Small and medium bakeries that make tortillas, pita and other flat breads scale their dough by hand. It is slow, and the pieces vary. They need a mobile dough divider that takes a batch of dough, delivers small equal pieces ready for pressing, and can also deliver larger portions whole, to be shaped by hand. One person loads and runs it, and washes it every evening with water and mild detergent. The air carries flour, and the room is at 10 to 35 °C. There is mains power but no compressed air.

Take dough at 1.1 kg per litre. Everything that touches it must be fit for food.

We build bakery machines, with our own sheet-metal, welding, machining, painting and assembly shops. Our regular suppliers cover forging, casting, moulding, heat treatment, plating, rubber, springs, gears, electrical gear and catalogue parts.

| Need | Target or limit |
|---|---|
| Yearly volume | 100 |
| Small pieces | 24 to 36 g, within 5%, 10,000 an hour |
| Whole portions | 120 to 260 g, 2,000 an hour, reloading included |
| Pressure on the dough | 2 bar at most |
| Dough in one load | 18 kg or more |
| Loading edge above the floor | 1,400 mm at most |
| Delivery height, to suit tables | 700 to 900 mm |
| Length | 2,400 mm at most |
| Doorway to pass, covers shut | 900 mm |
| Mass | 450 kg at most |
| Supply | 230 V three-phase, 16 A socket |
| Washing | measuring parts out in 15 minutes, one person |
| Safety | reach distances to ISO 13857; opening a door or cover over the measuring parts or the dough load stops all drives |
| Works cost | 9,000 euros at most |

**Design reasoning**

## Measure once, cut five ways

10,000 pieces an hour is 167 a minute. One measuring cup that made every piece would have 0.36 s for each cycle. Five small cups side by side would run slowly, but need five plungers, seals and stops, all set alike. I measure one portion of 120 to 180 g and cut it into five. That needs 33 cycles a minute and one adjustment, and the same cup serves the whole portions.

A screw feed would work the dough all the time. A piston that draws in dough and pushes it into a cup moves it once, and the cup sets the volume.

## Filling the cup without crushing the dough

The cup bore is 75 mm, or 44.2 cm² in area. Its plunger stroke is adjustable from 20 to 60 mm, which gives 88 to 265 cm³, or 97 to 292 g.

The piston has a 100 mm bore and a 130 mm stroke. Going down under a closed slide it makes a vacuum, then uncovers a 64 mm side port to the hopper. Going up, it still has 51.2 mm to travel once the port is shut, and sweeps 402 cm³. The cup never takes more than 265 cm³, so a rigid rod would jam. The piston therefore hangs on a yoke with two springs that can give 53 mm.

Each spring is 40 mm outside, of 5 mm wire with 22 coils: 81,500 × 5⁴ / (8 × 35³ × 22) = 6.75 N/mm. Preloaded by 52 mm, the pair gives 702 N, rising to 1,393 N. Over 7,854 mm² that is 0.9 to 1.8 bar.

## One gear for two motions

The cup must move aside to shear off its portion and drop it. A second motor would need timing. A separate cam disc would add a casting and a longer shaft. The cost limit decides for a track milled into the face of the main gear, which also carries the crank pin.

The track is 41 mm eccentric. A ring-shaped shoe in it swings a rocker with arms of 195 and 400 mm, so the slide travels 2 × 41 × 400 / 195 = 168 mm. The cup's edge then stands 131 mm from the bore's axis, and the deck's land ends at 126 mm, so the portion falls free.

A 1.5 kW motor gives 8.3 N m at 1,725 rpm. Pulleys of 63 and 300 mm and gears of 17 and 136 teeth reduce it 38.1 times, to 45 portions a minute and 316 N m before losses. The yoke springs ask for at most 1,393 N × 0.065 m = 91 N m. A frequency drive sets the pace.

The deck slopes 18 degrees, so surplus oil runs to the front and into a pan.

The cabinet's right wall is plain, as slide and rocker stay 110 mm inside it. A cover standing out from it would add 290 mm to the length and let a finger in at its step.

## Hopper and reloads

The hopper stands behind the cylinder, where its rim is 1,259 mm above the floor. Above the cylinder it would leave no room for the cup. It holds about 19.5 litres, or 21 kg. Its lid is interlocked, so each reload stops the machine. 18 kg makes 69 portions of 260 g. These take 91 s at full pace, against 124 s at 2,000 an hour, which leaves 33 s to reload.

## Rolling and cutting on the belt

A short conveyor passes each portion to a belt 332 mm wide, 795 mm above the floor. The portion rolls between two guides 122 mm apart and under a fixed plate. A second, counter-running belt would roll it too, but needs another drive and is harder to wash. The plate hangs on four parallel arms, and a lever sets its gap from 19 to 44 mm. A 180 g log is 41 mm thick.

The belt runs at 163 mm/s. Portions lie 216 mm apart, and 108 mm while they roll.

Four fixed blades leave five lanes of 22.8 mm. A sprung acetal plate in each lane keeps the piece turning; it lifts 18 mm, to 45.5 mm above the belt. The whole frame swings up 100 degrees for cleaning.

## Getting the piston out

With the guard off, two bolts free the slide. The piston rod telescopes. Two ball-lock pins move to spare holes, 90 and 75 mm further on, and a hand crank lifts the piston's seal and guiding part clear of the deck. The crank goes in through the front doorway, so the door is off and the drives are stopped. Through a hole of its own, it could still be in place when the motor starts, and would be whirled round.

## Materials and processes at 100 a year

- **Cabinet, hopper, guards, pans and conveyor frames:** stainless 304, laser cut, folded and TIG welded. Only the side door's louvres need a punching tool. Inside radii match the sheet thickness or exceed it.
- **Drive frame, cylinder and main gear:** sand-cast iron, cheaper than machining such shapes from solid. Castings need draft and 3 mm of stock on fitting faces. The cylinder is hard-chromed, and the gear is hobbed.
- **Divider's shafts, crank pin, rocker pin and piston rod:** 42CrMo4, turned.
- **Slide and cam arm:** 304, milled. The slide is finished after the cup's boss is welded on.
- **Piston, plunger and wear strips:** acetal, which runs on metal with little oil.
- **Cam shoe and yoke foot:** phosphor bronze, with grease nipples.

## What is bought

Motors, pulleys, belts, chain, bearings, seals, casters, hinges, switches, the oil pump and fasteners are catalogue parts. The large conveyor has a 0.55 kW gearmotor and the small one 0.12 kW. A safety relay watches coded switches on both cabinet doors, the guard door, the hopper lid and the pressure frame, and two emergency stops.

The slide guard comes off for washing. With both halves of its switch on it, the drives could start without it. The switch therefore sits on the rear guard, which stays on the machine, and only the magnet on the guard's door. The pressure frame's switch stops the belt when the blades are lifted. One emergency stop is on the control box, on the back wall. The other is on the conveyor's front flank, because on the rear one it would be out of easy reach from the front.

## Putting it together

1. Weld the cabinet; fit casters, motors and the oil pan on its shelf.
2. On the bench, build frame, gear, rocker, yoke, piston, cylinder and hopper into one unit.
3. Lower it in, bolt it to its foot and, through its stays, to the back wall, and fit the V-belt.
4. Fit both conveyors, the chain and its guard, the oil pump, and the top with its oil box.
5. Fit gibs and front plate, push the slide in from the left, and fit the guard.
6. Fit pressure frame, doors and controls; wire and test.

## Check against the brief

| Target | Verdict |
|---|---|
| Small pieces | Weight range met: 19 to 41 g, for 24 to 36. The drive gives 13,600 an hour; filling at the wanted pace is to be tested. The 5% is to be tested; log ends may make the outer pieces light, and the outer lanes would then have to be wider |
| Whole portions | Weights met: 97 to 292 g, for 120 to 260. The drive gives 2,720 an hour; 2,000 with reloads of 33 s is to be tested. The cutter is unbolted for whole portions, and above 204 g the plate flattens them; for 260 g its gap must open to 50 mm |
| Dough pressure | 1.8 bar by the springs' sum; to be tested with stiff dough. The yoke has only 1.8 mm of give to spare, and if dough jams before the port is shut, it can reach its stop. Its springs must become longer and softer, with more give; how much is to be worked out from that test. The yoke has only 7 mm free above it and 38 mm below, to the hand crank, so much longer springs need cylinder and hopper set higher, for which the loading edge leaves 141 mm |
| Dough load | Met: 21 kg, for 18 or more |
| Loading edge | Met: 1,259 mm of 1,400 |
| Delivery height | Met: 795 mm, within 700 to 900 |
| Length | Met: 1,807 mm of 2,400 |
| Doorway | Met: 747 mm of 900, over door knob and lid hinges |
| Mass | To be tested; estimate 357 kg of 450 |
| Supply | Rated for the 16 A socket; current to be tested |
| Washing time | To be tested |
| Food contact | Materials chosen for it; certificates to be obtained, also for the oil, which reaches the dough |
| Flour, wash water, 10 to 35 °C | The control box has a gasket and a filter fan. Its heat at 35 °C, and how well motors and switches keep out flour and water, are to be tested |
| Doors and covers stop the drives | Doors, slide guard and hopper lid are wired so; to be tested |
| ISO 13857 | **Missed.** A finger can enter round the slide and under the hopper. Sheet must close the gaps there, to reach distances still to be worked out. Some of the slide guard's 11 mm holes are within 45 mm of the slide; they need 80 mm, or must shrink to 10 mm. A hand can follow the belt under the plate to the blades, so a cover must keep it out |
| Works cost | Not costed; quotes and shop hours must be summed before release. The shared gear, the castings and the single cup serve it |

Other weak spots:

- The oil box holds 0.77 litres. At 0.06 cm³ a portion and 2,000 an hour it lasts about 6 hours. If the buyer, still to be asked, runs longer shifts, it must be larger.
- The open gear is greased by hand, at intervals still to be set.
- The returning belt clears the crumb-pan supports by 1.5 mm, so it must be kept tight; the tension is to be worked out.

The model that follows doesn't have the sheet round the slide and under the hopper yet, nor the smaller guard holes, the cover before the blades, the plate's wider gap and the yoke's longer springs. All hold up its release, and the springs wait for the test with stiff dough.

design.py (build123d, millimetres) builds the pieces and their assembly, and ends with product, the parts list, where each made piece names the folder of its shop programs. Its other words: bodies: what moves as one, the first standing still; joins: how the copies of a body hold; joints: a tree, each at 0 in the pose drawn; stops: copies that meet at the end of a range; loops: pins that close a linkage; couples: gears, screws, belts and cables; followers: pushed along until they touch; springs: their two ends; cables: drawn only; order: each copy with the way it comes from, and how far; show: about six seconds of the product at work; along: threaded on before the wire is fixed; beside: lies by the product; yearly: how many are made in a year; spec: the ratings, loads, sizes and flows of such a product. Part 1 of 4:

FILE: design.py
"""Piston dough divider with a rolling conveyor and a five-lane cutter."""
from math import acos, asin, atan2, ceil, cos, degrees, floor, hypot, pi, radians, sin, sqrt, tan

from build123d import *


# Sheet: thickness and inside radius
BEND_R = {1: 1, 1.5: 1.6, 2: 2.5, 3: 4, 8: 13}
PITCH = {4: 0.7, 5: 0.8, 6: 1, 8: 1.25, 10: 1.5, 12: 1.75, 16: 2, 20: 2.5}
CLINCH_HOLE, FIT, TIGHT, PRESS, END_PLAY = 8.7, 0.05, 0.03, 0.05, 0.3
BUSH_OVERSIZE = 0.08  # a plastic bush is sold so much larger than its H7 seat
KEYWAY = {4.76: (2.4, 2.5), 5: (3, 2.3), 8: (4, 3.3)}  # a key's width: depths in shaft and hub, ANSI B17.1 and DIN 6885

# Cabinet: its origin is on the floor, under the front right corner
T, LENGTH, DEPTH, SKIRT_Z, TOP_Z, NOSE_Z = 2, 963, 516, 80, 1018, 830
CORNER_R, SEAM_X, SEAM_ANGLE, SEAM_Y = 16, -798, 13, 475
BASE_Z, BASE_T = 110, 8
FLOOR_Z = BASE_Z + BASE_T
CASTERS = [(x, y) for x in (-720, -60) for y in (55, DEPTH - 55)]
WHEEL_D, TRAIL = 75, 25
DOOR_T, KNOB_DROP, DOOR_LAP, DOOR_SILL = 1.5, 30, 15, 30
FRONT_DOOR, FRONT_DOOR_AT = (246, 446), Pos(-455, 0, 451) * Rot(90, 0, 0)  # the hand crank goes in through its doorway
SIDE_DOOR, SIDE_DOOR_AT = (420, 618), Pos(0, 250, 486) * Rot(90, 90, 0)
LOUVRE, LOUVRE_PITCH, LOUVRE_COUNT, LOUVRE_Y = (85, 15, 6), (146, 55), (2, 7), -12
OIL_BOX_AT, OIL_BOX = Pos(-151, 442, TOP_Z + 11 - 70), (130, 92, 70)
OIL_PAN_AT, OIL_PAN = Pos(-178, 130, 812), (320, 110, 30)
TRACK_Z, TRACK_SCREWS = OIL_PAN_AT.position.Z, [(41, 974), (41, 866)]
TOP_SCREWS = [(x, TOP_Z - 14) for x in (-290, -50)]

# Cylinder and slide: their origin is on the axis of the bore, in the sloping deck
XC, YC, ZD, SLOPE = -435, 250, 1025, 18
BORE, BARREL_D, BARREL_L, PAD_Y = 100, 124, 260, 110
PORT_D, PORT_Z = 64, -70
PORT_BOLTS = [(x, PORT_Z + z) for x in (-46, 46) for z in (-38, 38)]
MOUNT_BOLTS = [(x, z) for x in (-42, 42) for z in (-235, -165)]
DECK_LEFT, DECK_RIGHT, DECK_W, LAND_LEFT, LAND_RIGHT = -300, 160, 202, -126, 68
RING_D, RING_W, RING_H, RING_DEPTH, RING_EDGE = 112, 4, 4.5, 7, 0.8  # the ring's chamfer is deeper than its rise
BORE_LEAD, SLIDE_LEAD = 4, 1.5  # lead-ins for the piston's seal and the scraper ring
STUD_X, STUD_Y = (-270, -130, 15, 120), 88
SLIDE_LEFT, SLIDE_RIGHT, SLIDE_W, SLIDE_T, TONGUE, TONGUE_T = -298, 322, 152, 20, 6, 9.8
SPACER_T, STRIP_T, GIB_T = 10, 3, 8
GIB_TOP = SPACER_T + STRIP_T + GIB_T
ARM_BOLT_PITCH = 60

# Cup: heights above the deck
CUP_D, LINER_D, BOSS_D, FLANGE_D, HOUSING_D, SPIGOT_D = 75, 88, 132, 170, 125, 104
BOSS_Z, HOUSING_Z, COVER_Z, SPIGOT_H, WALL = 111, 259, 391, 16, 25
CUP_BOLTS = [Rot(0, 0, a) * Pos(75, 0, 0) for a in (45, 225)]
PLUNGER_Z, STEM_D, HEAD_H, BUFFER_T, LINER_PIN = 50, 16, 20, 3, (0, 49.5)
LINER_RISE, PLUNGER_RISE = 0.6, 1  # above the slide's sole
STROKE, STROKE_MIN, STROKE_MAX = 40, 20, 60  # 97 to 292 g of dough
HEAD_Z = HOUSING_Z + SPIGOT_H
SLOT_Z = HEAD_Z + BUFFER_T + 8
STAR_D, STAR_T, HUB_Z, HUB_D, HUB_H, HANDLE_L, HANDLE_ANGLE = 70, 20, COVER_Z + 40, 46, 63, 96, 208

# Drive: places are (x, z) from the main shaft
GEAR_Z, FRAME_Y, FRAME_T, BOSS_T = 505, YC + PAD_Y, 40, 70
MODULE, GEAR_TEETH, PINION_TEETH, BACKLASH, GEAR_W, PINION_WAY = 3, 136, 17, 0.15, 36, 255
SHAFT_D, PINION_D, PIN_D, BUSH_WALL, BUSH_FLANGE = 35, 30, 25, 4, 3
CRANK_R, ECCENTRIC, SHOE_R, SHOE_W, TRACK_DEPTH = 65, 41, 130, 30, 14
CRANK_LAG = 20  # the slide shears the portion off while the yoke springs still press
PIVOT, SHORT_ARM, LONG_ARM, LONG_ARM_WAY, ROCKER_T, ROCKER_Y, ROLLER_D = (240, 35), 195, 400, 84, 20, 309, 26
ROD_L, YOKE_W, YOKE_T, YOKE_H, YOKE_PITCH, YOKE_SPRING, YOKE_HEAD_H, YOKE_GIVE = 315, 136, 40, 45, 92, 195, 28, 53
YOKE_HUB, YOKE_TOP, YOKE_SEAT, YOKE_ARCH = 44, 20, -35, -55  # the foot's hub: its width, and heights from the crank pin
YOKE_BAR_D = 26
PISTON_D, CROWN, WRIST_D, SEAL = BORE - 0.4, 137, 12, (93, 4)  # the seal is squeezed by an eighth
INNER_D, ROD_PIN_D, ROD_PIN_Z, ROD_LIFTS = 16, 8, 14, (90, 75)  # pinned in its spare holes, the rod lifts the piston out of the bore
STAYS, FOOT_BOLTS = [(0, 320), (185, -5)], [(x, z) for x in (-135, 55) for z in (-345, -310)]
LUG_BOLTS = [(x, 253) for x in (-255, -195)]
PULLEY_D, MOTOR_PULLEY_D, MOTOR_X, MOTOR_H = 300, 63, -200, 89
MOTOR_SHAFT, MOTOR_KEY = 22.23, 4.76  # NEMA 145T: 7/8 and 3/16 in
CRANK_TUBE, CRANK_SHANK, CRANK_ARM, CRANK_GRIP, CRANK_BEND = (25, 2), 270, 200, 160, 50
SOCKET_L, CRANK_SLOT = 100, (16, 9)
PUMP_Z, PUMP_STROKE = 840, 10

# Hopper: inside faces at its floor and at its rim (x0, x1, y0, y1, z), from the deck's origin
HOPPER_FLOOR, HOPPER_RIM, HOPPER_R, HOPPER_T = (-65, 65, 172, 260, -120), (-226, 143, 102, 442, 222), 38, 1.5
RIM_W, RIM_H, LID_EDGE, LID_T, LID_LIP, LID_OPEN = 8, 12, 14, 1.5, 16, 105
LID_Z, LID_R = HOPPER_RIM[4] + RIM_H, HOPPER_R + 4 + LID_EDGE
GUARD_LEFT, GUARD_FACE, GUARD_RIGHT, GUARD_W, GUARD_H, GUARD_LEAN = -527, -325, -245, 220, 205, 4
GUARD_T, GUARD_Z, GASKET_T = 3, GIB_TOP + 3, 2
SWITCH, SWITCH_DROP, SWITCH_HOLES = (26, 36, 13), 95, [(0, -11), (0, 11)]  # interlocks of guard, doors, hopper lid and pressure frame
SWITCH_PITCH = SWITCH[0] + 5  # from a switch to its magnet
REST_AT, REST_SCREWS = Pos(XC, DEPTH, ZD + HOPPER_FLOOR[4] - HOPPER_T), [(x, -42) for x in (-30, 30)]
HINGE_X = (-465, -365)

# Conveyors
BED_Y, BED_W, BED_Z, BED_T, BED_H, BED_LEFT, BED_RIGHT = 232, 368, 792, 3, 64, -1700, -750
ROLL_D, ROLL_L, DRIVE_X, IDLER_X, BELT_W, BELT_T = 60, 340, -815, -1745, 332, 2.5
ROLL_Z, BELT_Z, NEAR, FAR = BED_Z - ROLL_D / 2, BED_Z + BELT_T, BED_Y - BED_W / 2, BED_Y + BED_W / 2
HANGER, HANGER_D, SLEEVE_X, SLEEVE_D, SLEEVE_L = (-767, 782), 20, -1690, 24, 60
STRIP_X, STRIP_INSET, PAN_X, PAN_W = (-1630, -1190), 12, -1275, 220
CHAIN_Y, CHAIN_PITCH, GEARMOTOR_X, GEARMOTOR_H, SPROCKETS = 462, 12.7, DRIVE_X, 90, (15, 22)
GEARMOTOR_Z = ROLL_Z - 530  # for 102 links; let down on its studs, the gearmotor tensions the chain
SMALL_X, SMALL_L, SMALL_Z, SMALL_D, SMALL_W, SMALL_SHAFT = -560, 245, 832, 44, 102, 15
SMALL_BOLTS = [(x, z) for x in (-37, 37) for z in (-37, 37)]
SHOE_X, SHOE_Z, SHOE_BOLTS = -965, 847, (745, 768)
STATION_X, STATION_Z, STATION_PITCH = -1060, 765, 88  # emergency stop on the conveyor's near flank

# Pressure frame and cutter
SIDE_T, BAR_D, BAR_X, BAR_Z, PIVOT_X, PIVOT_Z = 8, 16, (-1470, -1212), 876, (-1430, -1240), 866
SIDE_X, FRAME_LOCK, FRAME_REST = (BAR_X[0] - 12, BAR_X[1] + 12), (-1440, 768), (-1238, 768)
SWING_Y, SWING_Z, SWING_OPEN, KNUCKLE_D, KNUCKLE_L = FAR + SIDE_T + 10, 793, 100, 20, 31  # hinge behind the far side
ARM_L, ARM_WAY, ARM_T, GAP, PLATE_W = 45, 208, 12, 38, 116
LOCK_R, LOCK_WAY, LEVER_RANGE = 55, 250, (-8, 35)  # gaps of 44 to 19
LANE_W, GUIDE_T, GUIDE_H, GUIDE_X, GUIDE_BOLT_Z = 122, 6, 40, (-1658, -1101), 824
CUTTER_X, CUTTER_Z, CUTTER_H, LANES, BLADE_T, LANE_Z, LANE_T = (-1630, -1540), 850, 14, 5, 2, 822, 10
LANE_SEAT, POCKET, POCKET_D = LANE_Z + LANE_T, 9, 11.5  # the springs stand round the jam nuts, in pockets of the bars
LANE_PITCH = (LANE_W + BLADE_T) / LANES

# Control box on the back wall: places are (across, up) from its middle, as seen from behind
BOX_AT, BOX = Pos(-450, DEPTH, 610) * Rot(90, 180, 0), (320, 380, 130)
DEVICES = {"Drive": ((85, 150, 110), [(-95, 30)]), "Transformer": ((85, 75, 80), [(70, -80)]),
           "Contactor": ((45, 80, 85), [(x, 70) for x in (0, 55, 110)]), "Fuses": ((54, 60, 70), [(-105, -110)]), "Relay": ((22.5, 99, 114), [(145, 60)])}
DEVICE_SCREWS = [(x, y + s * (size[1] / 2 + 8)) for size, places in DEVICES.values() for x, y in places for s in (-1, 1)]
BUTTON_X, BUTTON_Y = (-105, -45, 45, 105, 0), 150  # start and stop of divider and conveyors; emergency stop
EARTHS, LID_EARTH = [(-30, -110), (-10, -60)], (-10, -110)
BOX_FLANGE, BOX_FLANGE_T, FOAM_T = 25, 3, 3
BOX_LID_Z = BOX[2] + BOX_FLANGE_T + FOAM_T * 2 / 3  # the gasket is squeezed by a third
LID_SCREWS = [(i * (BOX[0] / 2 + 15), k * (BOX[1] / 2 + 15)) for i in (-1, 0, 1) for k in (-1, 0, 1) if i or k]
VENT, VENTS = 68, [Pos(s * BOX[0] / 2, -s * 146, 52) * Rot(0, s * 90, 0) for s in (-1, 1)]
PLUG_AT = Pos(-345, 690, 30) * Rot(0, 90, 0)
POWER_GLANDS, SAFETY_GLANDS = [(x, -155) for x in (-60, 30, 110)], [(x, 155) for x in range(-100, 61, 40)]
GLANDS = [Pos(-105, -BOX[1] / 2, 50) * Rot(90, 0, 0), *[Pos(at) * Rot(180, 0, 0) for at in POWER_GLANDS + SAFETY_GLANDS]]
GUARD_SCREWS = [(x, 808) for x in (-920, -660)]

# Ways that a piece's own z points
FRONT, BACK, RIGHT, LEFT, DOWN = Rot(90, 0, 0), Rot(-90, 0, 0), Rot(0, 90, 0), Rot(0, -90, 0), Rot(180, 0, 0)
SLOPED, UP_FROM, DOWN_FROM = Rot(SLOPE, 0, 0), (Align.CENTER, Align.CENTER, Align.MIN), (Align.CENTER, Align.CENTER, Align.MAX)
CUT = Mode.SUBTRACT
WAYS = SLOPED * Pos(0, SLIDE_T * tan(radians(SLOPE)), 0)  # the slide's middle line, under the foot of the cup


def polar(r, angle, start=(0, 0)):
    return start[0] + r * cos(radians(angle)), start[1] + r * sin(radians(angle))


def corner(a, b, opposite):
    return degrees(acos((a * a + b * b - opposite * opposite) / (2 * a * b)))


PIVOT_R, PIVOT_WAY = hypot(*PIVOT), degrees(atan2(PIVOT[1], PIVOT[0]))
CAM_WAY = PIVOT_WAY + 180 - corner(PIVOT_R, SHOE_R - ECCENTRIC, SHORT_ARM)
SHOE_PIN, CRANK_PIN = polar(ECCENTRIC - SHOE_R, CAM_WAY), polar(CRANK_R, CAM_WAY + CRANK_LAG)
SWING = corner(PIVOT_R, SHORT_ARM, SHOE_R + ECCENTRIC) - corner(PIVOT_R, SHORT_ARM, SHOE_R - ECCENTRIC)
ROLLER = polar(LONG_ARM, LONG_ARM_WAY, PIVOT)
TRAVEL = ROLLER[0] - polar(LONG_ARM, LONG_ARM_WAY + SWING, PIVOT)[0]
ROD_LEAN, WRIST_Z = degrees(asin(CRANK_PIN[0] / ROD_L)), CRANK_PIN[1] + sqrt(ROD_L ** 2 - CRANK_PIN[0] ** 2)
PINION = polar(MODULE * (GEAR_TEETH + PINION_TEETH) / 2, PINION_WAY)
PINION_TURN = PINION_WAY + 180 + 180 / PINION_TEETH + (PINION_WAY - CAM_WAY) * GEAR_TEETH / PINION_TEETH
GEAR_Y = FRAME_Y - BUSH_FLANGE - END_PLAY
JOURNAL_L = BOSS_T + 2 * (BUSH_FLANGE + END_PLAY)
BELT_Y = GEAR_Y + JOURNAL_L + 28
MOTOR_BOLTS = [(x, y) for x in (-70, 70) for y in (-219, -92)]  # NEMA 145T feet, slotted to tension the belt
ARM_END, LOCK = polar(ARM_L, ARM_WAY), polar(LOCK_R, LOCK_WAY, (PIVOT_X[0], PIVOT_Z))
PUMP_Y = ROCKER_Y - ROCKER_T / 2
PUMP_SCREWS = [Pos(0, PUMP_Y + s * 32, PUMP_Z) * RIGHT for s in (-1, 1)]
EAVE = WAYS * Pos(0, -GUARD_W / 2, GUARD_Z + GUARD_T / 2)
RIDGE = WAYS * Pos(0, GUARD_W / 2, GUARD_Z + GUARD_T / 2)


# Features that several pieces share

def bore(d, depth, *places):
    with Locations(*places):
        Cylinder(d / 2, depth, align=DOWN_FROM, mode=CUT)


def tapped(d, depth, *places):
    bore(d, depth, *places)
    bore(d - PITCH[d], depth + 3 * PITCH[d], *places)


def block(x0, x1, y0, y1, z0, z1, mode=Mode.ADD):
    with Locations(((x0 + x1) / 2, (y0 + y1) / 2, (z0 + z1) / 2)):
        Box(abs(x1 - x0), abs(y1 - y0), abs(z1 - z0), mode=mode)


def disc(d, z0, z1, mode=Mode.ADD, at=(0, 0)):
    with Locations((*at, z0)):
        Cylinder(d / 2, z1 - z0, align=UP_FROM, mode=mode)


def prism(plane, points, amount, r=0, mode=Mode.ADD, **how):
    with BuildSketch(plane) as outline:
        with BuildLine():
            FilletPolyline(*points, radius=r, close=True) if r else Polyline(*points, close=True)
        make_face()
    extrude(outline.sketch, amount, dir=plane.z_dir, mode=mode, **how)


def folded(plane, points, t, width, r=None):
    """Sheet bent along the middle line through points."""
    with BuildSketch(plane) as section:
        with BuildLine():
            FilletPolyline(*points, radius=(r or BEND_R[t]) + t / 2)
        trace(line_width=t)
    extrude(section.sketch, width, dir=plane.z_dir)


def tray(length, width, height, t):
    """Four sides folded up, with open corners."""
    zone = BEND_R[t] + t
    for plane, a, b in ((Plane.XZ, length, width), (Plane.YZ, width, length)):
        x, flat = (a - t) / 2, b - 2 * zone - 2 * t
        folded(plane.offset(-flat / 2), [(-x, height), (-x, t / 2), (x, t / 2), (x, height)], t, flat)
        for side in (-1, 1):
            with Locations(plane.location * Pos(side * x, (height + zone + t) / 2, 0)):
                Box(t, height - zone - t, b - 2 * t - 0.4)


def trough(length, width, height, t):
    """Floor and two sides of a tight box; its ends are welded in."""
    y = (width - t) / 2
    folded(Plane.YZ.offset(-length / 2), [(-y, height), (-y, t / 2), (y, t / 2), (y, height)], t, length)


def trough_end(length, width, height, t):
    with BuildSketch(Plane.YZ.offset(length / 2 - t)) as end:
        with Locations((0, (height + t) / 2)):
            Rectangle(width - 2 * t, height - t)
        fillet(end.vertices().group_by(Axis.Y)[0], BEND_R[t])
    extrude(end.sketch, t)


def turned(*points):
    with BuildSketch(Plane.XZ) as section:
        Polygon(*[(d / 2, z) for d, z in points], align=None)
    revolve(section.sketch, Axis.Z)


def stepped(z, *steps, hole=0, edge=1):
    """A shaft from z upward: (diameter, length), or (diameter, length, "M") for a thread with its relief."""
    points = [(hole, z)]
    for k, (d, length, *thread) in enumerate(steps):
        run = [(d - 2 * edge, 0), (d, edge)] if k in (0, len(steps) - 1) else [(d, 0)]
        run += [(d, length - 4), (d - PITCH[d] * 1.4, length - 4), (d - PITCH[d] * 1.4, length)] if thread else [(d, length)]
        points += [(dia, z + length - h) for dia, h in reversed(run)] if k and k == len(steps) - 1 else [(dia, z + h) for dia, h in run]
        z += length
    if len(steps) == 1:
        points[-1:] = [(d, z - edge), (d - 2 * edge, z)]
    turned(*points, (hole, z))


def link(a, b, ra, rb, mode=Mode.ADD):
    """Two circles and the tangents between them."""
    way = degrees(atan2(b[1] - a[1], b[0] - a[0]))
    lean = degrees(acos((ra - rb) / hypot(b[0] - a[0], b[1] - a[1])))
    with BuildLine() as rim:
        ThreePointArc(polar(ra, way + lean, a), polar(ra, way + 180, a), polar(ra, way - lean, a))
        Line(polar(ra, way - lean, a), polar(rb, way - lean, b))
        ThreePointArc(polar(rb, way - lean, b), polar(rb, way, b), polar(rb, way + lean, b))
        Line(polar(rb, way + lean, b), polar(ra, way + lean, a))
    make_face(rim.edges(), mode=mode)


def circles(d, *places, mode=CUT):
    with Locations(*places):
        Circle(d / 2, mode=mode)


def gear_outline(teeth):
    """Involute teeth of 20 degrees, the first on x."""
    pitch = MODULE * teeth / 2
    base, root, tip = pitch * cos(radians(20)), pitch - 1.25 * MODULE, pitch + MODULE
    involute = lambda r: tan(a := acos(min(base / r, 1))) - a
    half = lambda r: degrees((pi * MODULE / 2 - BACKLASH) / (2 * pitch) + involute(pitch) - involute(r))
    foot, step = root + 0.3 * MODULE, 360 / teeth
    start = max(base, foot)
    with BuildLine(mode=Mode.PRIVATE) as tooth:
        for side in (-1, 1):
            ThreePointArc(*[polar(r, side * half(r)) for r in (start, pitch, tip)])
        ThreePointArc(*[polar(tip, side * half(tip)) for side in (-1, 0, 1)])
        if start > foot:
            for side in (-1, 1):
                Line(polar(start, side * half(start)), polar(foot, side * half(start)))
        ThreePointArc(polar(foot, half(start)), polar(root, step / 2), polar(foot, step - half(start)))
    add(Face(Wire([edge.rotate(Axis.Z, k * step) for k in range(teeth) for edge in tooth.edges()])))


def slant(z, keep):
    split(bisect_by=Plane(Pos(0, 0, z) * SLOPED), keep=keep)


def keyway(d, width, z, length):
    with BuildSketch(Plane((d / 2, 0, z), x_dir=(0, 0, 1), z_dir=(-1, 0, 0))) as slot:
        SlotOverall(length, width)
    extrude(slot.sketch, KEYWAY[width][0], mode=CUT)


def behind(*places, y=DEPTH):
    return [Pos(x, y, z) * BACK for x, z in places]


def knob_place(size):
    return Pos(0, size[1] / 2 - KNOB_DROP, 0)


def hook_places(size):
    return [Pos(s * size[0] / 5, DOOR_SILL - size[1] / 2, 0) for s in (-1, 1)]


def door_sensor(size):
    """Inside, at the edge of the doorway: the switch on the cabinet, and the magnet on the door."""
    return [Pos(size[0] / 2 - DOOR_LAP + s * SWITCH_PITCH / 2, size[1] / 2 - 120, z) * DOWN for s, z in ((1, -T), (-1, 0))]


def doorway(place, size):
    with BuildSketch(Plane(place)) as opening:
        with Locations((0, (DOOR_SILL - KNOB_DROP - 25) / 2)):
            RectangleRounded(size[0] - 2 * DOOR_LAP, size[1] - DOOR_SILL - KNOB_DROP - 25, 10)
    extrude(opening.sketch, -T, mode=CUT)
    bore(CLINCH_HOLE, T, place * knob_place(size))


def seam(keep):
    split(bisect_by=Plane(Pos(SEAM_X, 0, SKIRT_Z) * Rot(0, 90 + SEAM_ANGLE, 0)), keep=keep)


# Cabinet

def make_base():
    with BuildPart() as p:
        with BuildSketch() as plan:
            Polygon((T - LENGTH, T), (-T, T), (-T, DEPTH - T), (T - LENGTH, DEPTH - T), align=None)
            fillet(plan.vertices(), CORNER_R)
            circles(13, *CASTERS)
            circles(8, *[(mx + x, y0 + y) for mx, y0 in ((MOTOR_X, BELT_Y), (GEARMOTOR_X, CHAIN_Y)) for x, y in MOTOR_BOLTS])
        extrude(amount=BASE_T)
    return p.part


def make_shell():
    with BuildPart() as p:
        folded(Plane.XY.offset(SKIRT_Z), [(SEAM_X - 1, T / 2), (-T / 2, T / 2), (-T / 2, SEAM_Y)], T, TOP_Z - SKIRT_Z, CORNER_R)
        seam(Keep.TOP)
        doorway(FRONT_DOOR_AT, FRONT_DOOR)
        doorway(SIDE_DOOR_AT, SIDE_DOOR)
        bore(6.6, T, *[Pos(0, y, z) * RIGHT for y, z in TRACK_SCREWS], *PUMP_SCREWS)
    return p.part

def make_back():
    with BuildPart() as p:
        folded(Plane.XY.offset(SKIRT_Z), [(-T / 2, SEAM_Y), (-T / 2, DEPTH - T / 2), (SEAM_X - 1, DEPTH - T / 2)], T, TOP_Z - BEND_R[T] - SKIRT_Z)
        seam(Keep.TOP)
        prism(Plane.XZ.offset(-DEPTH), [(-700, 895), (-330, 895), (-330, 1050), (-700, 1050)], T, 10, CUT)  # clears the hopper
        bore(11, T, *behind(*[(XC + x, GEAR_Z + z) for x, z in STAYS]))
        bore(CLINCH_HOLE, T, *behind(*TOP_SCREWS), *[REST_AT * at for at in behind(*REST_SCREWS, y=0)])
        bore(6.4, T, *[BOX_AT * Pos(at) for at in DEVICE_SCREWS + EARTHS])
        bore(26, T, *[BOX_AT * place * DOWN for place in GLANDS[1:]])
    return p.part

def make_nose():
    with BuildPart() as p:
        x, y, zone = T / 2 - LENGTH, DEPTH - T / 2, BEND_R[T] + T
        folded(Plane.XY.offset(SKIRT_Z), [(-600, T / 2), (x, T / 2), (x, y), (-600, y)], T, NOSE_Z - zone - SKIRT_Z)
        seam(Keep.BOTTOM)
        folded(Plane.YZ.offset(18 - LENGTH), [(T / 2, NOSE_Z - 10), (T / 2, NOSE_Z - T / 2), (15, NOSE_Z - T / 2)], T, 316)
        block(-LENGTH, T - LENGTH, NEAR - 2, FAR + 14, BED_Z - BED_H, NOSE_Z, CUT)
        bore(HANGER_D + 0.5, T, Pos(HANGER[0], 0, HANGER[1]) * FRONT, *behind(HANGER))
        bore(6.6, T, *behind(*GUARD_SCREWS))
    return p.part


def make_nose_rail():
    with BuildPart() as p:  # the conveyor lies on it
        block(T - LENGTH, T + 10 - LENGTH, NEAR - 10, FAR + 22, BED_Z - BED_H - 25, BED_Z - BED_H)
    return p.part


def make_drive_shield():
    with BuildPart() as p:  # keeps hands and crumbs from the gears
        y, z = 1.5 * T, BED_Z + 7
        folded(Plane.YZ.offset(BED_RIGHT + 2), [(y, z - 22), (y, z), (157, z), (157, 875)], T, 405)
    return p.part


def make_top():
    with BuildPart() as p:
        z, front, back = TOP_Z + T / 2, -BEND_R[T] - T / 2, DEPTH + T / 2
        folded(Plane.YZ, [(front, z - 20), (front, z), (back, z), (back, z - 26)], T, -582)
        folded(Plane.XZ.offset(6 - DEPTH), [(-5, z), (-front, z), (-front, z - 14)], T, DEPTH - 12)
        prism(Plane.XY.offset(TOP_Z - 30), [(-700, 14), (-28, 14), (-28, 52), (-87, 52), (-87, 290), (-265, 290), (-265, 366), (-325, 366), (-325, 600),
                                            (-700, 600)], 40, 5, CUT)
        with Locations(OIL_BOX_AT):
            Box(*OIL_BOX, align=UP_FROM, mode=CUT)
        bore(6.6, T, *behind(*TOP_SCREWS, y=DEPTH + T))
    return p.part


def make_front_door():
    with BuildPart() as p:
        with BuildSketch():
            RectangleRounded(*FRONT_DOOR, 10)
            circles(6.6, knob_place(FRONT_DOOR))
        extrude(amount=DOOR_T)
    return p.part


def make_side_door():
    length, width, height = LOUVRE
    with BuildPart() as hood:
        prism(Plane.YZ, [(-width / 2, 0), (width / 2, 0), (-width / 2, height)], length / 2, both=True)
        prism(Plane.XZ, [(-length / 2, 0), (length / 2, 0), (length / 2 - height, height), (height - length / 2, height)], width, mode=Mode.INTERSECT, both=True)
    with BuildPart() as p:
        with BuildSketch():
            Rectangle(*SIDE_DOOR)
            circles(6.6, knob_place(SIDE_DOOR))
        extrude(amount=DOOR_T)
        for z, mode in ((DOOR_T, Mode.ADD), (0, CUT)):
            with Locations((0, LOUVRE_Y, z)), GridLocations(*LOUVRE_PITCH, *LOUVRE_COUNT):
                add(hood.part, mode=mode)
    return p.part


def make_door_hook():
    with BuildPart() as p:  # wedges behind the sill
        bend = (8, -DOOR_T / 2)
        folded(Plane.YZ.offset(-20), [(34, -DOOR_T / 2), bend, polar(22, 195, bend)], DOOR_T, 40)
    return p.part


def make_oil_box():
    with BuildPart() as p:
        trough(*OIL_BOX, 1.5)
        bore(16.5, 1.5, Pos(0, 0, 1.5))
    return p.part


def make_oil_box_end():
    with BuildPart() as p:
        trough_end(*OIL_BOX, 1.5)
    return p.part


def make_oil_lid():
    with BuildPart() as p:
        tray(OIL_BOX[0] + 8, OIL_BOX[1] + 8, 9, 1)
    return p.part


def make_pan_track():
    with BuildPart() as p:
        folded(Plane.XZ.offset(-185), [(-T - 1.5, 990), (-T - 1.5, TRACK_Z - 1.5), (-320, TRACK_Z - 1.5)], 3, 160)
        prism(Plane.YZ, [(60, 1000), (60, 990), (195, 850), (195, 1000)], -10, mode=CUT)
        bore(CLINCH_HOLE, 3, *[Pos(-T, y, z) * RIGHT for y, z in TRACK_SCREWS])
    return p.part


def make_oil_pan():
    with BuildPart() as p:
        trough(*OIL_PAN, 1.5)
    return p.part


def make_oil_pan_end():
    with BuildPart() as p:
        trough_end(*OIL_PAN, 1.5)
    return p.part


def make_frame_foot():
    with BuildPart() as p:
        folded(Plane.YZ.offset(-165), [(-85, 4), (-4, 4), (-4, 100)], 8, 250)
        bore(13.5, 8, *[Pos(x, -8, GEAR_Z - FLOOR_Z + z) * FRONT for x, z in FOOT_BOLTS])
    return p.part


def make_chain_guard():
    with BuildPart() as p:  # its inner wall stands 4.5 behind the conveyor's flank
        y, z, wall, left, step, right = DEPTH - T - 1.5, NOSE_Z - 1.5, FAR + 6, 8 - LENGTH, BED_RIGHT - 3, SMALL_X - 52
        folded(Plane.YZ.offset(left), [(y, 795), (y, z), (wall, z), (wall, BED_Z - 4)], 3, step - left)
        folded(Plane.YZ.offset(step), [(y, 795), (y, z), (FAR + 16, z)], 3, right - step)
        block(BED_RIGHT, right, SMALL_FAR + 6, FAR + 22, NOSE_Z - 3, NOSE_Z)
        block(HANGER[0] - 15, step, FAR, wall + 3, BED_Z - 5, HANGER[1] + 15, CUT)
        bore(CLINCH_HOLE, 3, *behind(*GUARD_SCREWS, y=DEPTH - T))
    return p.part


def make_rear_guard():
    with BuildPart() as p:  # shuts the back from the guard's door to the cylinder
        left, step, right, over, top = XC + DECK_LEFT - 3, SMALL_X - 52, SMALL_X + 48, SMALL_Z + 50, ZD + 15
        prism(Plane.XZ.offset(-FRAME_Y - 4), [(left, NOSE_Z), (step, NOSE_Z), (step, over), (right, over), (right, top), (left, top)], 3)
    return p.part


def make_control_box():
    with BuildPart() as p:
        trough(*BOX, T)
        bore(5.5, T, *[Pos(x, y, T) for x, y in DEVICE_SCREWS + EARTHS])
        bore(16.5, T, *GLANDS)
    return p.part


def make_control_box_end():
    with BuildPart() as p:
        trough_end(*BOX, T)
        with Locations(VENTS[1]):
            Box(VENT, VENT, T, align=DOWN_FROM, mode=CUT)
    return p.part


def lid_plate(t, hole, open_middle=True):
    with BuildSketch() as plate:
        RectangleRounded(BOX[0] + 2 * BOX_FLANGE, BOX[1] + 2 * BOX_FLANGE, 10)
        circles(hole, *LID_SCREWS)
        if open_middle:
            RectangleRounded(BOX[0] - 4 * T, BOX[1] - 4 * T, 3, mode=CUT)
    extrude(plate.sketch, t)


def make_control_flange():
    with BuildPart() as p:
        lid_plate(BOX_FLANGE_T, 6.4)
    return p.part


def make_control_gasket():
    with BuildPart() as p:
        lid_plate(FOAM_T, 5.5)
    return p.part


def make_control_lid():
    with BuildPart() as p:
        lid_plate(T, 5.5, open_middle=False)
        bore(5, T, (*LID_EARTH, T))
        bore(22.5, T, *[Pos(x, BUTTON_Y, T) for x in BUTTON_X])
    return p.part


# Drive

FRAME_OUTLINE = [(-165, -385), (85, -385), (85, -130), (290, -20), (290, 75), (80, 200), (80, 375), (-76, 375), (-76, 278), (-282, 278), (-282, 228), (-110, 150),
                 (-110, -150), (-165, -290)]
FRAME_POCKET = [(-135, -280), (60, -280), (60, -115), (140, -72), (140, 135), (55, 186), (55, 230), (-55, 230), (-85, 135), (-85, -154)]
FRAME_BOSSES = [((0, 0), 76), (PINION, 66), *[(stay, 36) for stay in STAYS]]
FRAME_PADS, PAD_H = [((0, 316), 124, 108), ((-40, -330), 230, 70), ((-225, LUG_BOLTS[0][1]), 92, 32)], 5
FRAME_TOOLING = [(20, -240), (-60, -110), (115, -40), (115, 110), (-40, 200), (-150, 220)]  # holes that hold them on the mill
GEAR_TOOLING = [polar(90, angle, (ECCENTRIC, 0)) for angle in range(45, 360, 90)]


def frame_casting(stock=0):
    with BuildPart() as p:
        prism(Plane.XY.offset(-PAD_H), FRAME_OUTLINE, PAD_H - FRAME_T, 15, taper=2)
        prism(Plane.XY.offset(-FRAME_T), FRAME_POCKET, 20, 15, CUT, taper=4)
        for centre, d in FRAME_BOSSES:
            with Locations((*centre, -20)):
                Cone(d / 2 - stock * 0.04, d / 2 + (BOSS_T - 20) * 0.04, BOSS_T - 20 + stock, align=DOWN_FROM)
        roots = [e for e in p.edges().filter_by(Plane.XY) if abs(e.center().Z + 20) < 0.1 or abs(e.center().Z + FRAME_T) < 0.1 and e.is_closed]
        fillet(roots, 3)
        with BuildSketch(Plane.XY.offset(-PAD_H)) as pads:
            circles(66, (0, 0), PINION, PIVOT, mode=Mode.ADD)
            for centre, width, height in FRAME_PADS:
                with Locations(centre):
                    RectangleRounded(width, height, 12)
        for pad in pads.sketch.faces():
            extrude(pad, PAD_H + stock, taper=3)
        fillet([e for wire in p.faces().sort_by(SortBy.AREA)[-1].inner_wires() for e in wire.edges()], 2)
    return p.part


def make_frame():
    with BuildPart() as p:
        add(frame_casting())
        mounts = [(x, ZD - GEAR_Z + z) for x, z in MOUNT_BOLTS]
        bore(8, FRAME_T, *FRAME_TOOLING)
        bore(SHAFT_D + 2 * BUSH_WALL, BOSS_T, (0, 0))
        bore(PINION_D + 2 * BUSH_WALL, BOSS_T, PINION)
        bore(PIN_D, FRAME_T, PIVOT)
        bore(11, FRAME_T, *mounts)
        bore(26, 3, *[Pos(x, y, -FRAME_T) * DOWN for x, y in mounts])
        bore(12, FRAME_T, *FOOT_BOLTS)
        bore(10, FRAME_T, *LUG_BOLTS)
        tapped(12, 24, *[Pos(x, y, -BOSS_T) * DOWN for x, y in STAYS])
    return p.part


def make_frame_stay():
    with BuildPart() as p:
        stepped(-20, (12, 20, "M"), (25, length := DEPTH - T - FRAME_Y - BOSS_T))
        tapped(10, 22, (0, 0, length))
    return p.part


def make_main_gear():
    with BuildPart() as p:
        with BuildSketch():
            gear_outline(GEAR_TEETH)
            circles(SHAFT_D, (0, 0))
            circles(PIN_D, polar(CRANK_R, CRANK_LAG))
            circles(8, *GEAR_TOOLING)
        extrude(amount=GEAR_W)
        with BuildSketch(Plane.XY.offset(GEAR_W)):
            circles(2 * SHOE_R + SHOE_W, (ECCENTRIC, 0), mode=Mode.ADD)
            circles(2 * SHOE_R - SHOE_W, (ECCENTRIC, 0))
        extrude(amount=-TRACK_DEPTH, mode=CUT)
    return p.part


def make_main_shaft():
    with BuildPart() as p:
        stepped(-JOURNAL_L, (SHAFT_D - FIT, JOURNAL_L), (SHAFT_D + PRESS, GEAR_W))
        tapped(10, 22, Pos(0, 0, -JOURNAL_L) * DOWN)
    return p.part


def make_pinion_shaft():
    with BuildPart() as p:
        stepped(-JOURNAL_L - 42, (25, 42), (PINION_D - FIT, JOURNAL_L), (40, 40), (20, 35))
        with BuildSketch():
            gear_outline(PINION_TEETH)
        extrude(amount=40)
        keyway(25, 8, -JOURNAL_L - 21, 32)
        bore(8 - TIGHT, 20, Pos(10, 0, 62) * RIGHT)  # for the pin that the hand crank takes
    return p.part


def make_hand_crank():
    d, wall = CRANK_TUBE
    with BuildPart() as p:  # turns the pinion shaft through the front doorway
        with BuildLine() as path:
            FilletPolyline((0, 0), (CRANK_SHANK, 0), (CRANK_SHANK, CRANK_ARM), (CRANK_SHANK + CRANK_GRIP, CRANK_ARM), radius=CRANK_BEND)
        with BuildSketch(Plane.YZ):
            Circle(d / 2)
            Circle(d / 2 - wall, mode=CUT)
        sweep(path=path.line)
    return p.part


def make_crank_socket():
    d, wall = CRANK_TUBE
    with BuildPart() as p:
        with BuildSketch(Plane.YZ):
            Circle(d / 2)
            Circle(d / 2 - wall, mode=CUT)
        extrude(amount=SOCKET_L)
        with BuildSketch():
            SlotCenterPoint((0, 0), (CRANK_SLOT[0], 0), CRANK_SLOT[1])
        extrude(amount=d, both=True, mode=CUT)
    return p.part


def make_crank_pin():
    with BuildPart() as p:
        reach = GEAR_Y - GEAR_W - YC
        stepped(-GEAR_W + 2, (PIN_D + PRESS, GEAR_W - 2), (36, reach - YOKE_T / 2 - END_PLAY), (PIN_D - FIT, YOKE_T + 2 * END_PLAY))
        tapped(10, 22, (0, 0, reach + YOKE_T / 2 + END_PLAY))
    return p.part


def make_rocker_pin():
    with BuildPart() as p:
        reach = FRAME_Y - ROCKER_Y
        stepped(-FRAME_T + 2, (PIN_D + PRESS, FRAME_T - 2), (45, reach - END_PLAY), (PINION_D - FIT, ROCKER_T + 2 * END_PLAY))
        tapped(10, 22, (0, 0, reach + ROCKER_T + END_PLAY))
    return p.part


def make_end_washer():
    with BuildPart() as p:
        disc(48, 0, 4)
        disc(10.5, 0, 4, CUT)
    return p.part


SHOE_T = GEAR_Y - GEAR_W + TRACK_DEPTH - ROCKER_Y - 0.7
SHOE_NIPPLE = Pos(SHOE_R, 0, SHOE_T)
YOKE_NIPPLES = [Pos(0, 0, YOKE_ARCH) * DOWN, *[Pos(s * YOKE_PITCH / 2, -YOKE_T / 2, YOKE_SEAT - YOKE_H / 2) * FRONT for s in (-1, 1)]]


def make_cam_shoe():
    with BuildPart() as p:
        stepped(0, (2 * SHOE_R + SHOE_W - 0.6, SHOE_T), hole=2 * SHOE_R - SHOE_W + 0.3)
        bore(16.03, SHOE_T, (-SHOE_R, 0, SHOE_T))
        tapped(6, 17, SHOE_NIPPLE)
        bore(3, SHOE_W + 2, Pos(SHOE_R + SHOE_W / 2 + 1, 0, TRACK_DEPTH / 2) * RIGHT)  # leads grease to both flanks
    return p.part


def make_rocker():
    with BuildPart() as p:
        top, foot = polar(LONG_ARM, LONG_ARM_WAY), (SHOE_PIN[0] - PIVOT[0], SHOE_PIN[1] - PIVOT[1])
        with BuildSketch():
            link((0, 0), top, 38, 20)
            link((0, 0), foot, 38, 20)
            circles(PINION_D + 2 * BUSH_WALL, (0, 0))
            circles(12, top)
            circles(16 - TIGHT, foot)
        extrude(amount=ROCKER_T)
    return p.part


def make_yoke_foot():
    with BuildPart() as p:  # the springs stand on both sides of the hub, below the crank pin
        x, hub, sole = YOKE_W / 2, YOKE_HUB / 2, YOKE_SEAT - YOKE_H
        half = [(hub, YOKE_ARCH), (hub, sole), (x, sole), (x, YOKE_SEAT), (hub, YOKE_SEAT), (hub, YOKE_TOP)]
        prism(Plane.XZ, half + [(-u, z) for u, z in reversed(half)], YOKE_T / 2, both=True)
        bore(PIN_D, YOKE_T, Pos(0, -YOKE_T / 2, 0) * FRONT)
        bore(18, YOKE_H, *[(s * YOKE_PITCH / 2, 0, YOKE_SEAT) for s in (-1, 1)])
        bore(6, 14, *YOKE_NIPPLES)
        bore(5, -YOKE_ARCH, YOKE_NIPPLES[0])  # leads grease to the crank pin
    return p.part


def make_yoke_head():
    with BuildPart() as p:
        Box(YOKE_W, YOKE_T, YOKE_HEAD_H, align=DOWN_FROM)
        bore(16, YOKE_HEAD_H, *[(s * YOKE_PITCH / 2, 0) for s in (-1, 1)])
        bore(INNER_D + TIGHT, YOKE_HEAD_H, (0, 0))
        bore(ROD_PIN_D, YOKE_T, Pos(0, -YOKE_T / 2, -ROD_PIN_Z) * FRONT)
    return p.part


def make_yoke_bar():
    with BuildPart() as p:  # the yoke gives by more than the piston rises once the port is shut
        stepped(-YOKE_H - 26, (16, 26, "M"), (17.7, YOKE_H + YOKE_GIVE), (YOKE_BAR_D, YOKE_SPRING - YOKE_GIVE), (16, 26, "M"))
    return p.part


ROD_FREE = ROD_L - YOKE_SEAT - YOKE_SPRING - YOKE_HEAD_H
INNER_HOLES = (-ROD_PIN_Z - ROD_LIFTS[0], -ROD_PIN_Z, ROD_PIN_Z, ROD_PIN_Z + ROD_LIFTS[1])
INNER_LOW, INNER_HIGH = INNER_HOLES[0] - 9, INNER_HOLES[-1] + 14


def make_piston_rod():
    with BuildPart() as p:  # stands on the yoke's head; the cross pins keep the wrist parallel to the crank
        stepped(0, (25, ROD_FREE + 14))
        bore(INNER_D + TIGHT, INNER_HIGH + 3, DOWN)
        bore(ROD_PIN_D, 25, Pos(0, -12.5, ROD_PIN_Z) * FRONT)
        bore(WRIST_D + 2 - TIGHT, 25, Pos(0, -12.5, ROD_FREE) * FRONT)
    return p.part


def make_inner_rod():
    with BuildPart() as p:
        stepped(INNER_LOW, (INNER_D - FIT, INNER_HIGH - INNER_LOW))
        bore(ROD_PIN_D, INNER_D, *[Pos(0, -INNER_D / 2, z) * FRONT for z in INNER_HOLES])
    return p.part


def make_piston():
    with BuildPart() as p:
        d, groove, top = PISTON_D, SEAL[0], CROWN + 18
        turned((36, -17), (80, -17), (80, 14), (d, 14), (d, 19), (groove, 19), (groove, 24.4), (d, 24.4), (d, top), (0, top), (0, 19), (36, 19))
        slant(CROWN, Keep.BOTTOM)
        bore(WRIST_D + TIGHT, 80, Pos(0, -40, 0) * FRONT)
    return p.part


def make_spring(outer, wire, length):
    with BuildPart() as p:
        disc(outer, 0, length)
        disc(outer - 2 * wire, 0, length, CUT)
    return p.part


SPRINGS = {"Yoke spring": (40, 5, YOKE_SPRING), "Plunger spring": (24, 2.5, HEAD_Z - WALL - PLUNGER_Z), "Lane spring": (11, 0.8, CUTTER_Z + POCKET - LANE_SEAT)}


# Cylinder, slide and cup

STUDS = [WAYS * Pos(x, s * STUD_Y) for x in STUD_X for s in (-1, 1)]
OIL_HOLE, OIL_PORT = WAYS * Pos(-90, 60), Rot(0, 0, -45) * Pos(BARREL_D / 2, 0, -105) * RIGHT  # high on the land, and above the seal's travel
NOTCH_D, NOTCH_X, NOTCH_Y = 180, -55, 92  # in the gibs, from their row of studs

def cylinder_casting(stock=0):
    """Barrel, pad and H-shaped deck, with draft both ways from x = 0; stock lies on deck and pad."""
    r, draft = BARREL_D / 2, 0.02
    with BuildPart() as deck:
        half = [(LAND_LEFT, 62), (DECK_LEFT, 66), (DECK_LEFT, DECK_W / 2 - 6), (0, DECK_W / 2), (DECK_RIGHT, DECK_W / 2 - 4), (DECK_RIGHT, 64), (LAND_RIGHT, 62)]
        prism(Plane(WAYS).offset(-30), half + [(x, -y) for x, y in reversed(half)], 50)
        prism(Plane(SLOPED * FRONT), [(DECK_LEFT, -18), (0, -24), (DECK_RIGHT, -20), (DECK_RIGHT, 20), (DECK_LEFT, 20)], DECK_W, mode=Mode.INTERSECT, both=True)
    with BuildPart() as p:  # below the deck
        half = [(r, PAD_Y + stock), (r, PAD_Y - 7), (r + 13, PAD_Y - 8), (r + 13, PAD_Y - 28), (12, PAD_Y - 31), (12, 0)]
        with BuildSketch(Plane.XY.offset(-BARREL_L - 2)) as section:
            Polygon(*reversed(half), (0, PAD_Y + stock + r * draft * bool(stock)), *[(-x, y) for x, y in half], align=None)
            Circle(r)
            fillet([v for v in section.vertices() if abs(abs(v.X) - 12) < 0.1], 6)
        extrude(amount=BARREL_L + 52)
        with Locations(Pos(0, 0, PORT_Z) * BACK):
            disc(PORT_D + 22, 0, PAD_Y)
        add(deck.part)
        roof = [(x, stock + (abs(DECK_LEFT) - abs(x)) * draft * bool(stock)) for x in (DECK_LEFT, 0, DECK_RIGHT)]
        prism(Plane(SLOPED * FRONT), [*roof, (DECK_RIGHT, 80), (DECK_LEFT, 80)], DECK_W, mode=CUT, both=True)
        prism(Plane.XZ, [(-100, 100 * draft - BARREL_L), (0, -BARREL_L), (100, 100 * draft - BARREL_L), (0, -BARREL_L - 200)], DECK_W, mode=CUT, both=True)
    return p.part


def make_cylinder():
    with BuildPart() as p:
        add(cylinder_casting())
        disc(BORE, -BARREL_L, 50, CUT)
        with Locations((0, 0, -BARREL_L)):
            Cone(BORE / 2 + (BORE_LEAD + 1) * tan(radians(30)), BORE / 2, BORE_LEAD + 1, align=UP_FROM, mode=CUT)
        bore(PORT_D, PAD_Y, Pos(0, PAD_Y, PORT_Z) * BACK)
        tapped(8, 16, *behind(*PORT_BOLTS, y=PAD_Y))
        tapped(10, 22, *behind(*MOUNT_BOLTS, y=PAD_Y))
        bore(7, 35, *behind(*[(x, z) for x in (-68, 68) for z in (-245, -160, PORT_Z)], y=PAD_Y))  # holes that hold it on the mill
        with BuildSketch(Plane(SLOPED)):
            Circle(RING_D / 2 + RING_W)
            Circle(RING_D / 2, mode=CUT)
        extrude(amount=-RING_DEPTH, mode=CUT)
        bore(8, 30, *STUDS)
        bore(6, 30, OIL_HOLE)
        bore(6, 13, OIL_PORT)
    return p.part


def make_scraper_ring():
    with BuildPart() as p:
        inner, outer, edge = RING_D + 0.2, RING_D + 2 * RING_W - 0.2, RING_EDGE
        turned((inner, 0), (outer, 0), (outer, RING_H - edge), (outer - 2 * edge, RING_H), (inner + 2 * edge, RING_H), (inner, RING_H - edge))
    return p.part


def gib_bar(inner, t, notch=False):
    with BuildPart() as p:
        block(DECK_LEFT, DECK_RIGHT, -inner, 10, 0, t)
        bore(9, t, *[(x, 0, t) for x in STUD_X])
        if notch:
            disc(NOTCH_D, 0, t, CUT, at=(NOTCH_X, -NOTCH_Y))
    return p.part


def make_gib_spacer():
    return gib_bar(STUD_Y - SLIDE_W / 2, SPACER_T)


def make_wear_strip():
    return gib_bar(17, STRIP_T)


def make_gib():
    return gib_bar(17, GIB_T, notch=True)


def make_slide():
    with BuildPart() as p:
        block(SLIDE_LEFT, SLIDE_RIGHT, 0.15 - SLIDE_W / 2, SLIDE_W / 2 - 0.15, 0, TONGUE_T)
        block(SLIDE_LEFT, SLIDE_RIGHT, TONGUE - SLIDE_W / 2, SLIDE_W / 2 - TONGUE, 0, SLIDE_T)
        chamfer(p.edges().group_by(Axis.X)[-1].sort_by(Axis.Z)[0], SLIDE_LEAD)
        bore(LINER_D, 80, WAYS.inverse() * Pos(0, 0, 50))
        bore(13.5, SLIDE_T, *[(ROLLER[0] + s * ARM_BOLT_PITCH / 2, 0, SLIDE_T) for s in (-1, 1)])
    return p.part


def make_cam_arm():
    with BuildPart() as p:
        block(-41, 41, -12, 28, -125, 20)
        slant(0, Keep.BOTTOM)
        with BuildSketch(Plane.XZ):
            SlotCenterPoint((0, -125), (0, GEAR_Z + ROLLER[1] - ZD + 6), ROLLER_D + 0.1)
        extrude(amount=40, both=True, mode=CUT)
        tapped(12, 19, *[SLOPED * Pos(s * ARM_BOLT_PITCH / 2, 0) for s in (-1, 1)])
    return p.part


def make_front_plate():
    with BuildPart() as p:
        inner, edge = [(WAYS * Pos(0, y, GIB_TOP + T / 2)).position for y in (10 - STUD_Y, -STUD_Y - 15)]
        folded(Plane.YZ.offset(DECK_RIGHT), [(inner.Y, inner.Z), (edge.Y, edge.Z), (edge.Y, -175)], T, GUARD_RIGHT + 4 - DECK_RIGHT)
        block(DECK_LEFT, GUARD_RIGHT + 4, edge.Y - T / 2, edge.Y + T / 2, -175, edge.Z - 6)
        prism(Plane.XZ, [(DECK_LEFT, -150), (DECK_RIGHT, -175), (DECK_LEFT, -175)], 150, mode=CUT)  # oil runs to the low corner
        bore(9, T, *[WAYS * Pos(x, -STUD_Y, GIB_TOP + T) for x in STUD_X[1:]])
        bore(NOTCH_D, T, WAYS * Pos(NOTCH_X, NOTCH_Y - STUD_Y, GIB_TOP + T))
    return p.part


def make_cup_boss():
    with BuildPart() as p:
        turned((LINER_D, -2), (BOSS_D, -2), (BOSS_D, BOSS_Z - 17), (FLANGE_D, BOSS_Z - 17), (FLANGE_D, BOSS_Z - 1), (FLANGE_D - 2, BOSS_Z), (110.4, BOSS_Z),
               (110.4, BOSS_Z - 6), (LINER_D, BOSS_Z - 6))
        slant(SLIDE_T / cos(radians(SLOPE)), Keep.TOP)
        bore(5 - TIGHT, 9, (*LINER_PIN, BOSS_Z - 6))  # keys liner and housing
        bore(10, 17, *[Pos(0, 0, BOSS_Z) * place for place in CUP_BOLTS])
    return p.part


def make_cup_liner():
    with BuildPart() as p:
        turned((CUP_D, -16), (LINER_D - 0.1, -16), (LINER_D - 0.1, BOSS_Z - 6), (110, BOSS_Z - 6), (110, BOSS_Z), (CUP_D, BOSS_Z))
        slant(LINER_RISE, Keep.TOP)
        bore(5.2, 6, (*LINER_PIN, BOSS_Z))
    return p.part


def make_plunger():
    with BuildPart() as p:
        disc(CUP_D - 0.3, -14, PLUNGER_Z)
        slant(PLUNGER_RISE, Keep.TOP)
        bore(STEM_D + 0.25, 26, (0, 0, PLUNGER_Z))
        bore(6, CUP_D, Pos(CUP_D / 2, 0, PLUNGER_Z - 12) * RIGHT)
    return p.part


def make_plunger_stem():
    with BuildPart() as p:
        stepped(PLUNGER_Z - 24, (STEM_D, HEAD_Z + HEAD_H - PLUNGER_Z + 24))
        bore(6 - TIGHT, STEM_D, *[Pos(STEM_D / 2, 0, z) * RIGHT for z in (PLUNGER_Z - 12, SLOT_Z)])
    return p.part


def make_stem_collar():
    with BuildPart() as p:
        stepped(HEAD_Z + BUFFER_T, (30, 16), hole=STEM_D + TIGHT, edge=0.5)
        bore(6.03, 30, Pos(15, 0, SLOT_Z) * RIGHT)
    return p.part


COVER_SCREWS = [Rot(0, 0, a) * Pos(HOUSING_D / 2, 0, HOUSING_Z + SPIGOT_H / 2) * RIGHT for a in (70, 160)]


def make_guide_housing():
    with BuildPart() as p:
        turned((CUP_D + 1, BOSS_Z), (FLANGE_D - 2, BOSS_Z), (FLANGE_D, BOSS_Z + 1), (FLANGE_D, BOSS_Z + 20), (HOUSING_D, BOSS_Z + 20), (HOUSING_D, HOUSING_Z - 2),
               (HOUSING_D - 4, HOUSING_Z),
               (SPIGOT_D - 0.1, HOUSING_Z), (SPIGOT_D - 0.1, HEAD_Z - 1), (SPIGOT_D - 2, HEAD_Z), (STEM_D + 0.25, HEAD_Z), (STEM_D + 0.25, HEAD_Z - WALL),
               (CUP_D + 1, HEAD_Z - WALL))
        bore(11, 20, *[Pos(0, 0, BOSS_Z + 20) * place for place in CUP_BOLTS])
        bore(8, WALL, (0, -28, HEAD_Z))  # vents the room behind the plunger
        bore(5.5, 10, Pos(*LINER_PIN, BOSS_Z) * DOWN)  # lets it seat one way round only
        tapped(6, 14, *[place * Pos(0, 0, (SPIGOT_D - HOUSING_D) / 2) for place in COVER_SCREWS])
    return p.part


TICKS = range(STROKE_MIN, STROKE_MAX + 1, 10)


def make_stop_cover():
    with BuildPart() as p:
        turned((SPIGOT_D, HOUSING_Z), (HOUSING_D - 4, HOUSING_Z), (HOUSING_D, HOUSING_Z + 2), (HOUSING_D, COVER_Z - 1), (HOUSING_D - 2, COVER_Z), (20, COVER_Z),
               (20, COVER_Z - WALL), (SPIGOT_D, COVER_Z - WALL))
        bore(6.6, 12, *COVER_SCREWS)
        with BuildSketch(Plane.YZ.offset(-HOUSING_D / 2)):  # slot and scale for the pointer
            SlotCenterPoint((0, HOUSING_Z), (0, SLOT_Z + STROKE_MAX + 1), 6.2)
        extrude(amount=12, mode=CUT)
        for tick in TICKS:
            block(-HOUSING_D, 1 - HOUSING_D / 2, -15, 15, SLOT_Z + tick - 0.75, SLOT_Z + tick + 0.75, CUT)
    return p.part


SCREW_Z = HEAD_Z + HEAD_H + STROKE
NECK_Z = COVER_Z - WALL - (STROKE_MAX - STROKE)


def make_adjusting_screw():
    with BuildPart() as p:  # its head meets the cover at the largest portion
        turned((0, SCREW_Z), (28, SCREW_Z), (28, NECK_Z), (16.5, NECK_Z), (16.5, NECK_Z + 5), (20, NECK_Z + 5), (20, HUB_Z - 1), (18, HUB_Z),
               (16 - FIT, HUB_Z), (16 - FIT, HUB_Z + 39), (14 - FIT, HUB_Z + 40), (0, HUB_Z + 40))
    return p.part


def make_star_knob():
    with BuildPart() as p:
        with BuildSketch() as star:
            Circle(STAR_D / 2)
            with PolarLocations(STAR_D / 2, 8):
                Circle(10.5, mode=CUT)
            fillet(star.vertices(), 2)
            Circle(10, mode=CUT)
        extrude(amount=STAR_T)
    return p.part


def make_handle_hub():
    with BuildPart() as p:
        stepped(0, (HUB_D, HUB_H))
        bore(16, 43, DOWN)
        bore(8, HUB_D / 2, Rot(0, 0, 270 - HANDLE_ANGLE) * Pos(HUB_D / 2, 0, 28) * RIGHT)
    return p.part


def make_handle_arm():
    with BuildPart() as p:
        with BuildSketch():
            link((0, 0), (HANDLE_L, 0), HUB_D / 2 - 1, 9)
            circles(8, (HANDLE_L, 0))
        extrude(amount=10)
    return p.part


def make_handle_grip():
    with BuildPart() as p:
        stepped(-10, (8 - FIT, 10), (15, 35))
    return p.part


# Hopper and guard

def hopper_room():
    low, high = HOPPER_FLOOR, HOPPER_RIM
    with BuildPart() as p:
        at = lambda k, z: (low[k] + (high[k] - low[k]) * (z - low[4]) / (high[4] - low[4]), z)
        below, above = low[4] - 8, high[4] + 40
        prism(Plane.XZ, [at(0, below), at(1, below), at(1, above), at(0, above)], 600, both=True)
        prism(Plane.YZ, [at(2, below), at(3, below), at(3, above), at(2, above)], 600, mode=Mode.INTERSECT, both=True)
        fillet(p.edges().filter_by(Plane.XY, reverse=True), HOPPER_R)
        block(-400, 400, 0, 600, low[4], high[4], Mode.INTERSECT)
    return p.part


HOPPER_LEAN = degrees(atan2(HOPPER_FLOOR[2] - HOPPER_RIM[2], HOPPER_RIM[4] - HOPPER_FLOOR[4]))
HOPPER_FRONT = Plane(Pos(0, HOPPER_FLOOR[2] - (PORT_Z - HOPPER_FLOOR[4]) * tan(radians(HOPPER_LEAN)), PORT_Z) * Rot(90 + HOPPER_LEAN, 0, 0))


def make_hopper():
    with BuildPart() as p:
        add(Solid.thicken(Shell(hopper_room().faces().filter_by(Plane.XY, reverse=True)), HOPPER_T))
        block(-0.1, 0.1, HOPPER_FLOOR[3] - 10, 700, -200, 300, CUT)  # welded seam
        bore(PORT_D, 5, HOPPER_FRONT.offset(3).location)
    return p.part


def make_hopper_floor():
    with BuildPart() as p:
        extrude(hopper_room().faces().sort_by(Axis.Z)[0], HOPPER_T)
    return p.part
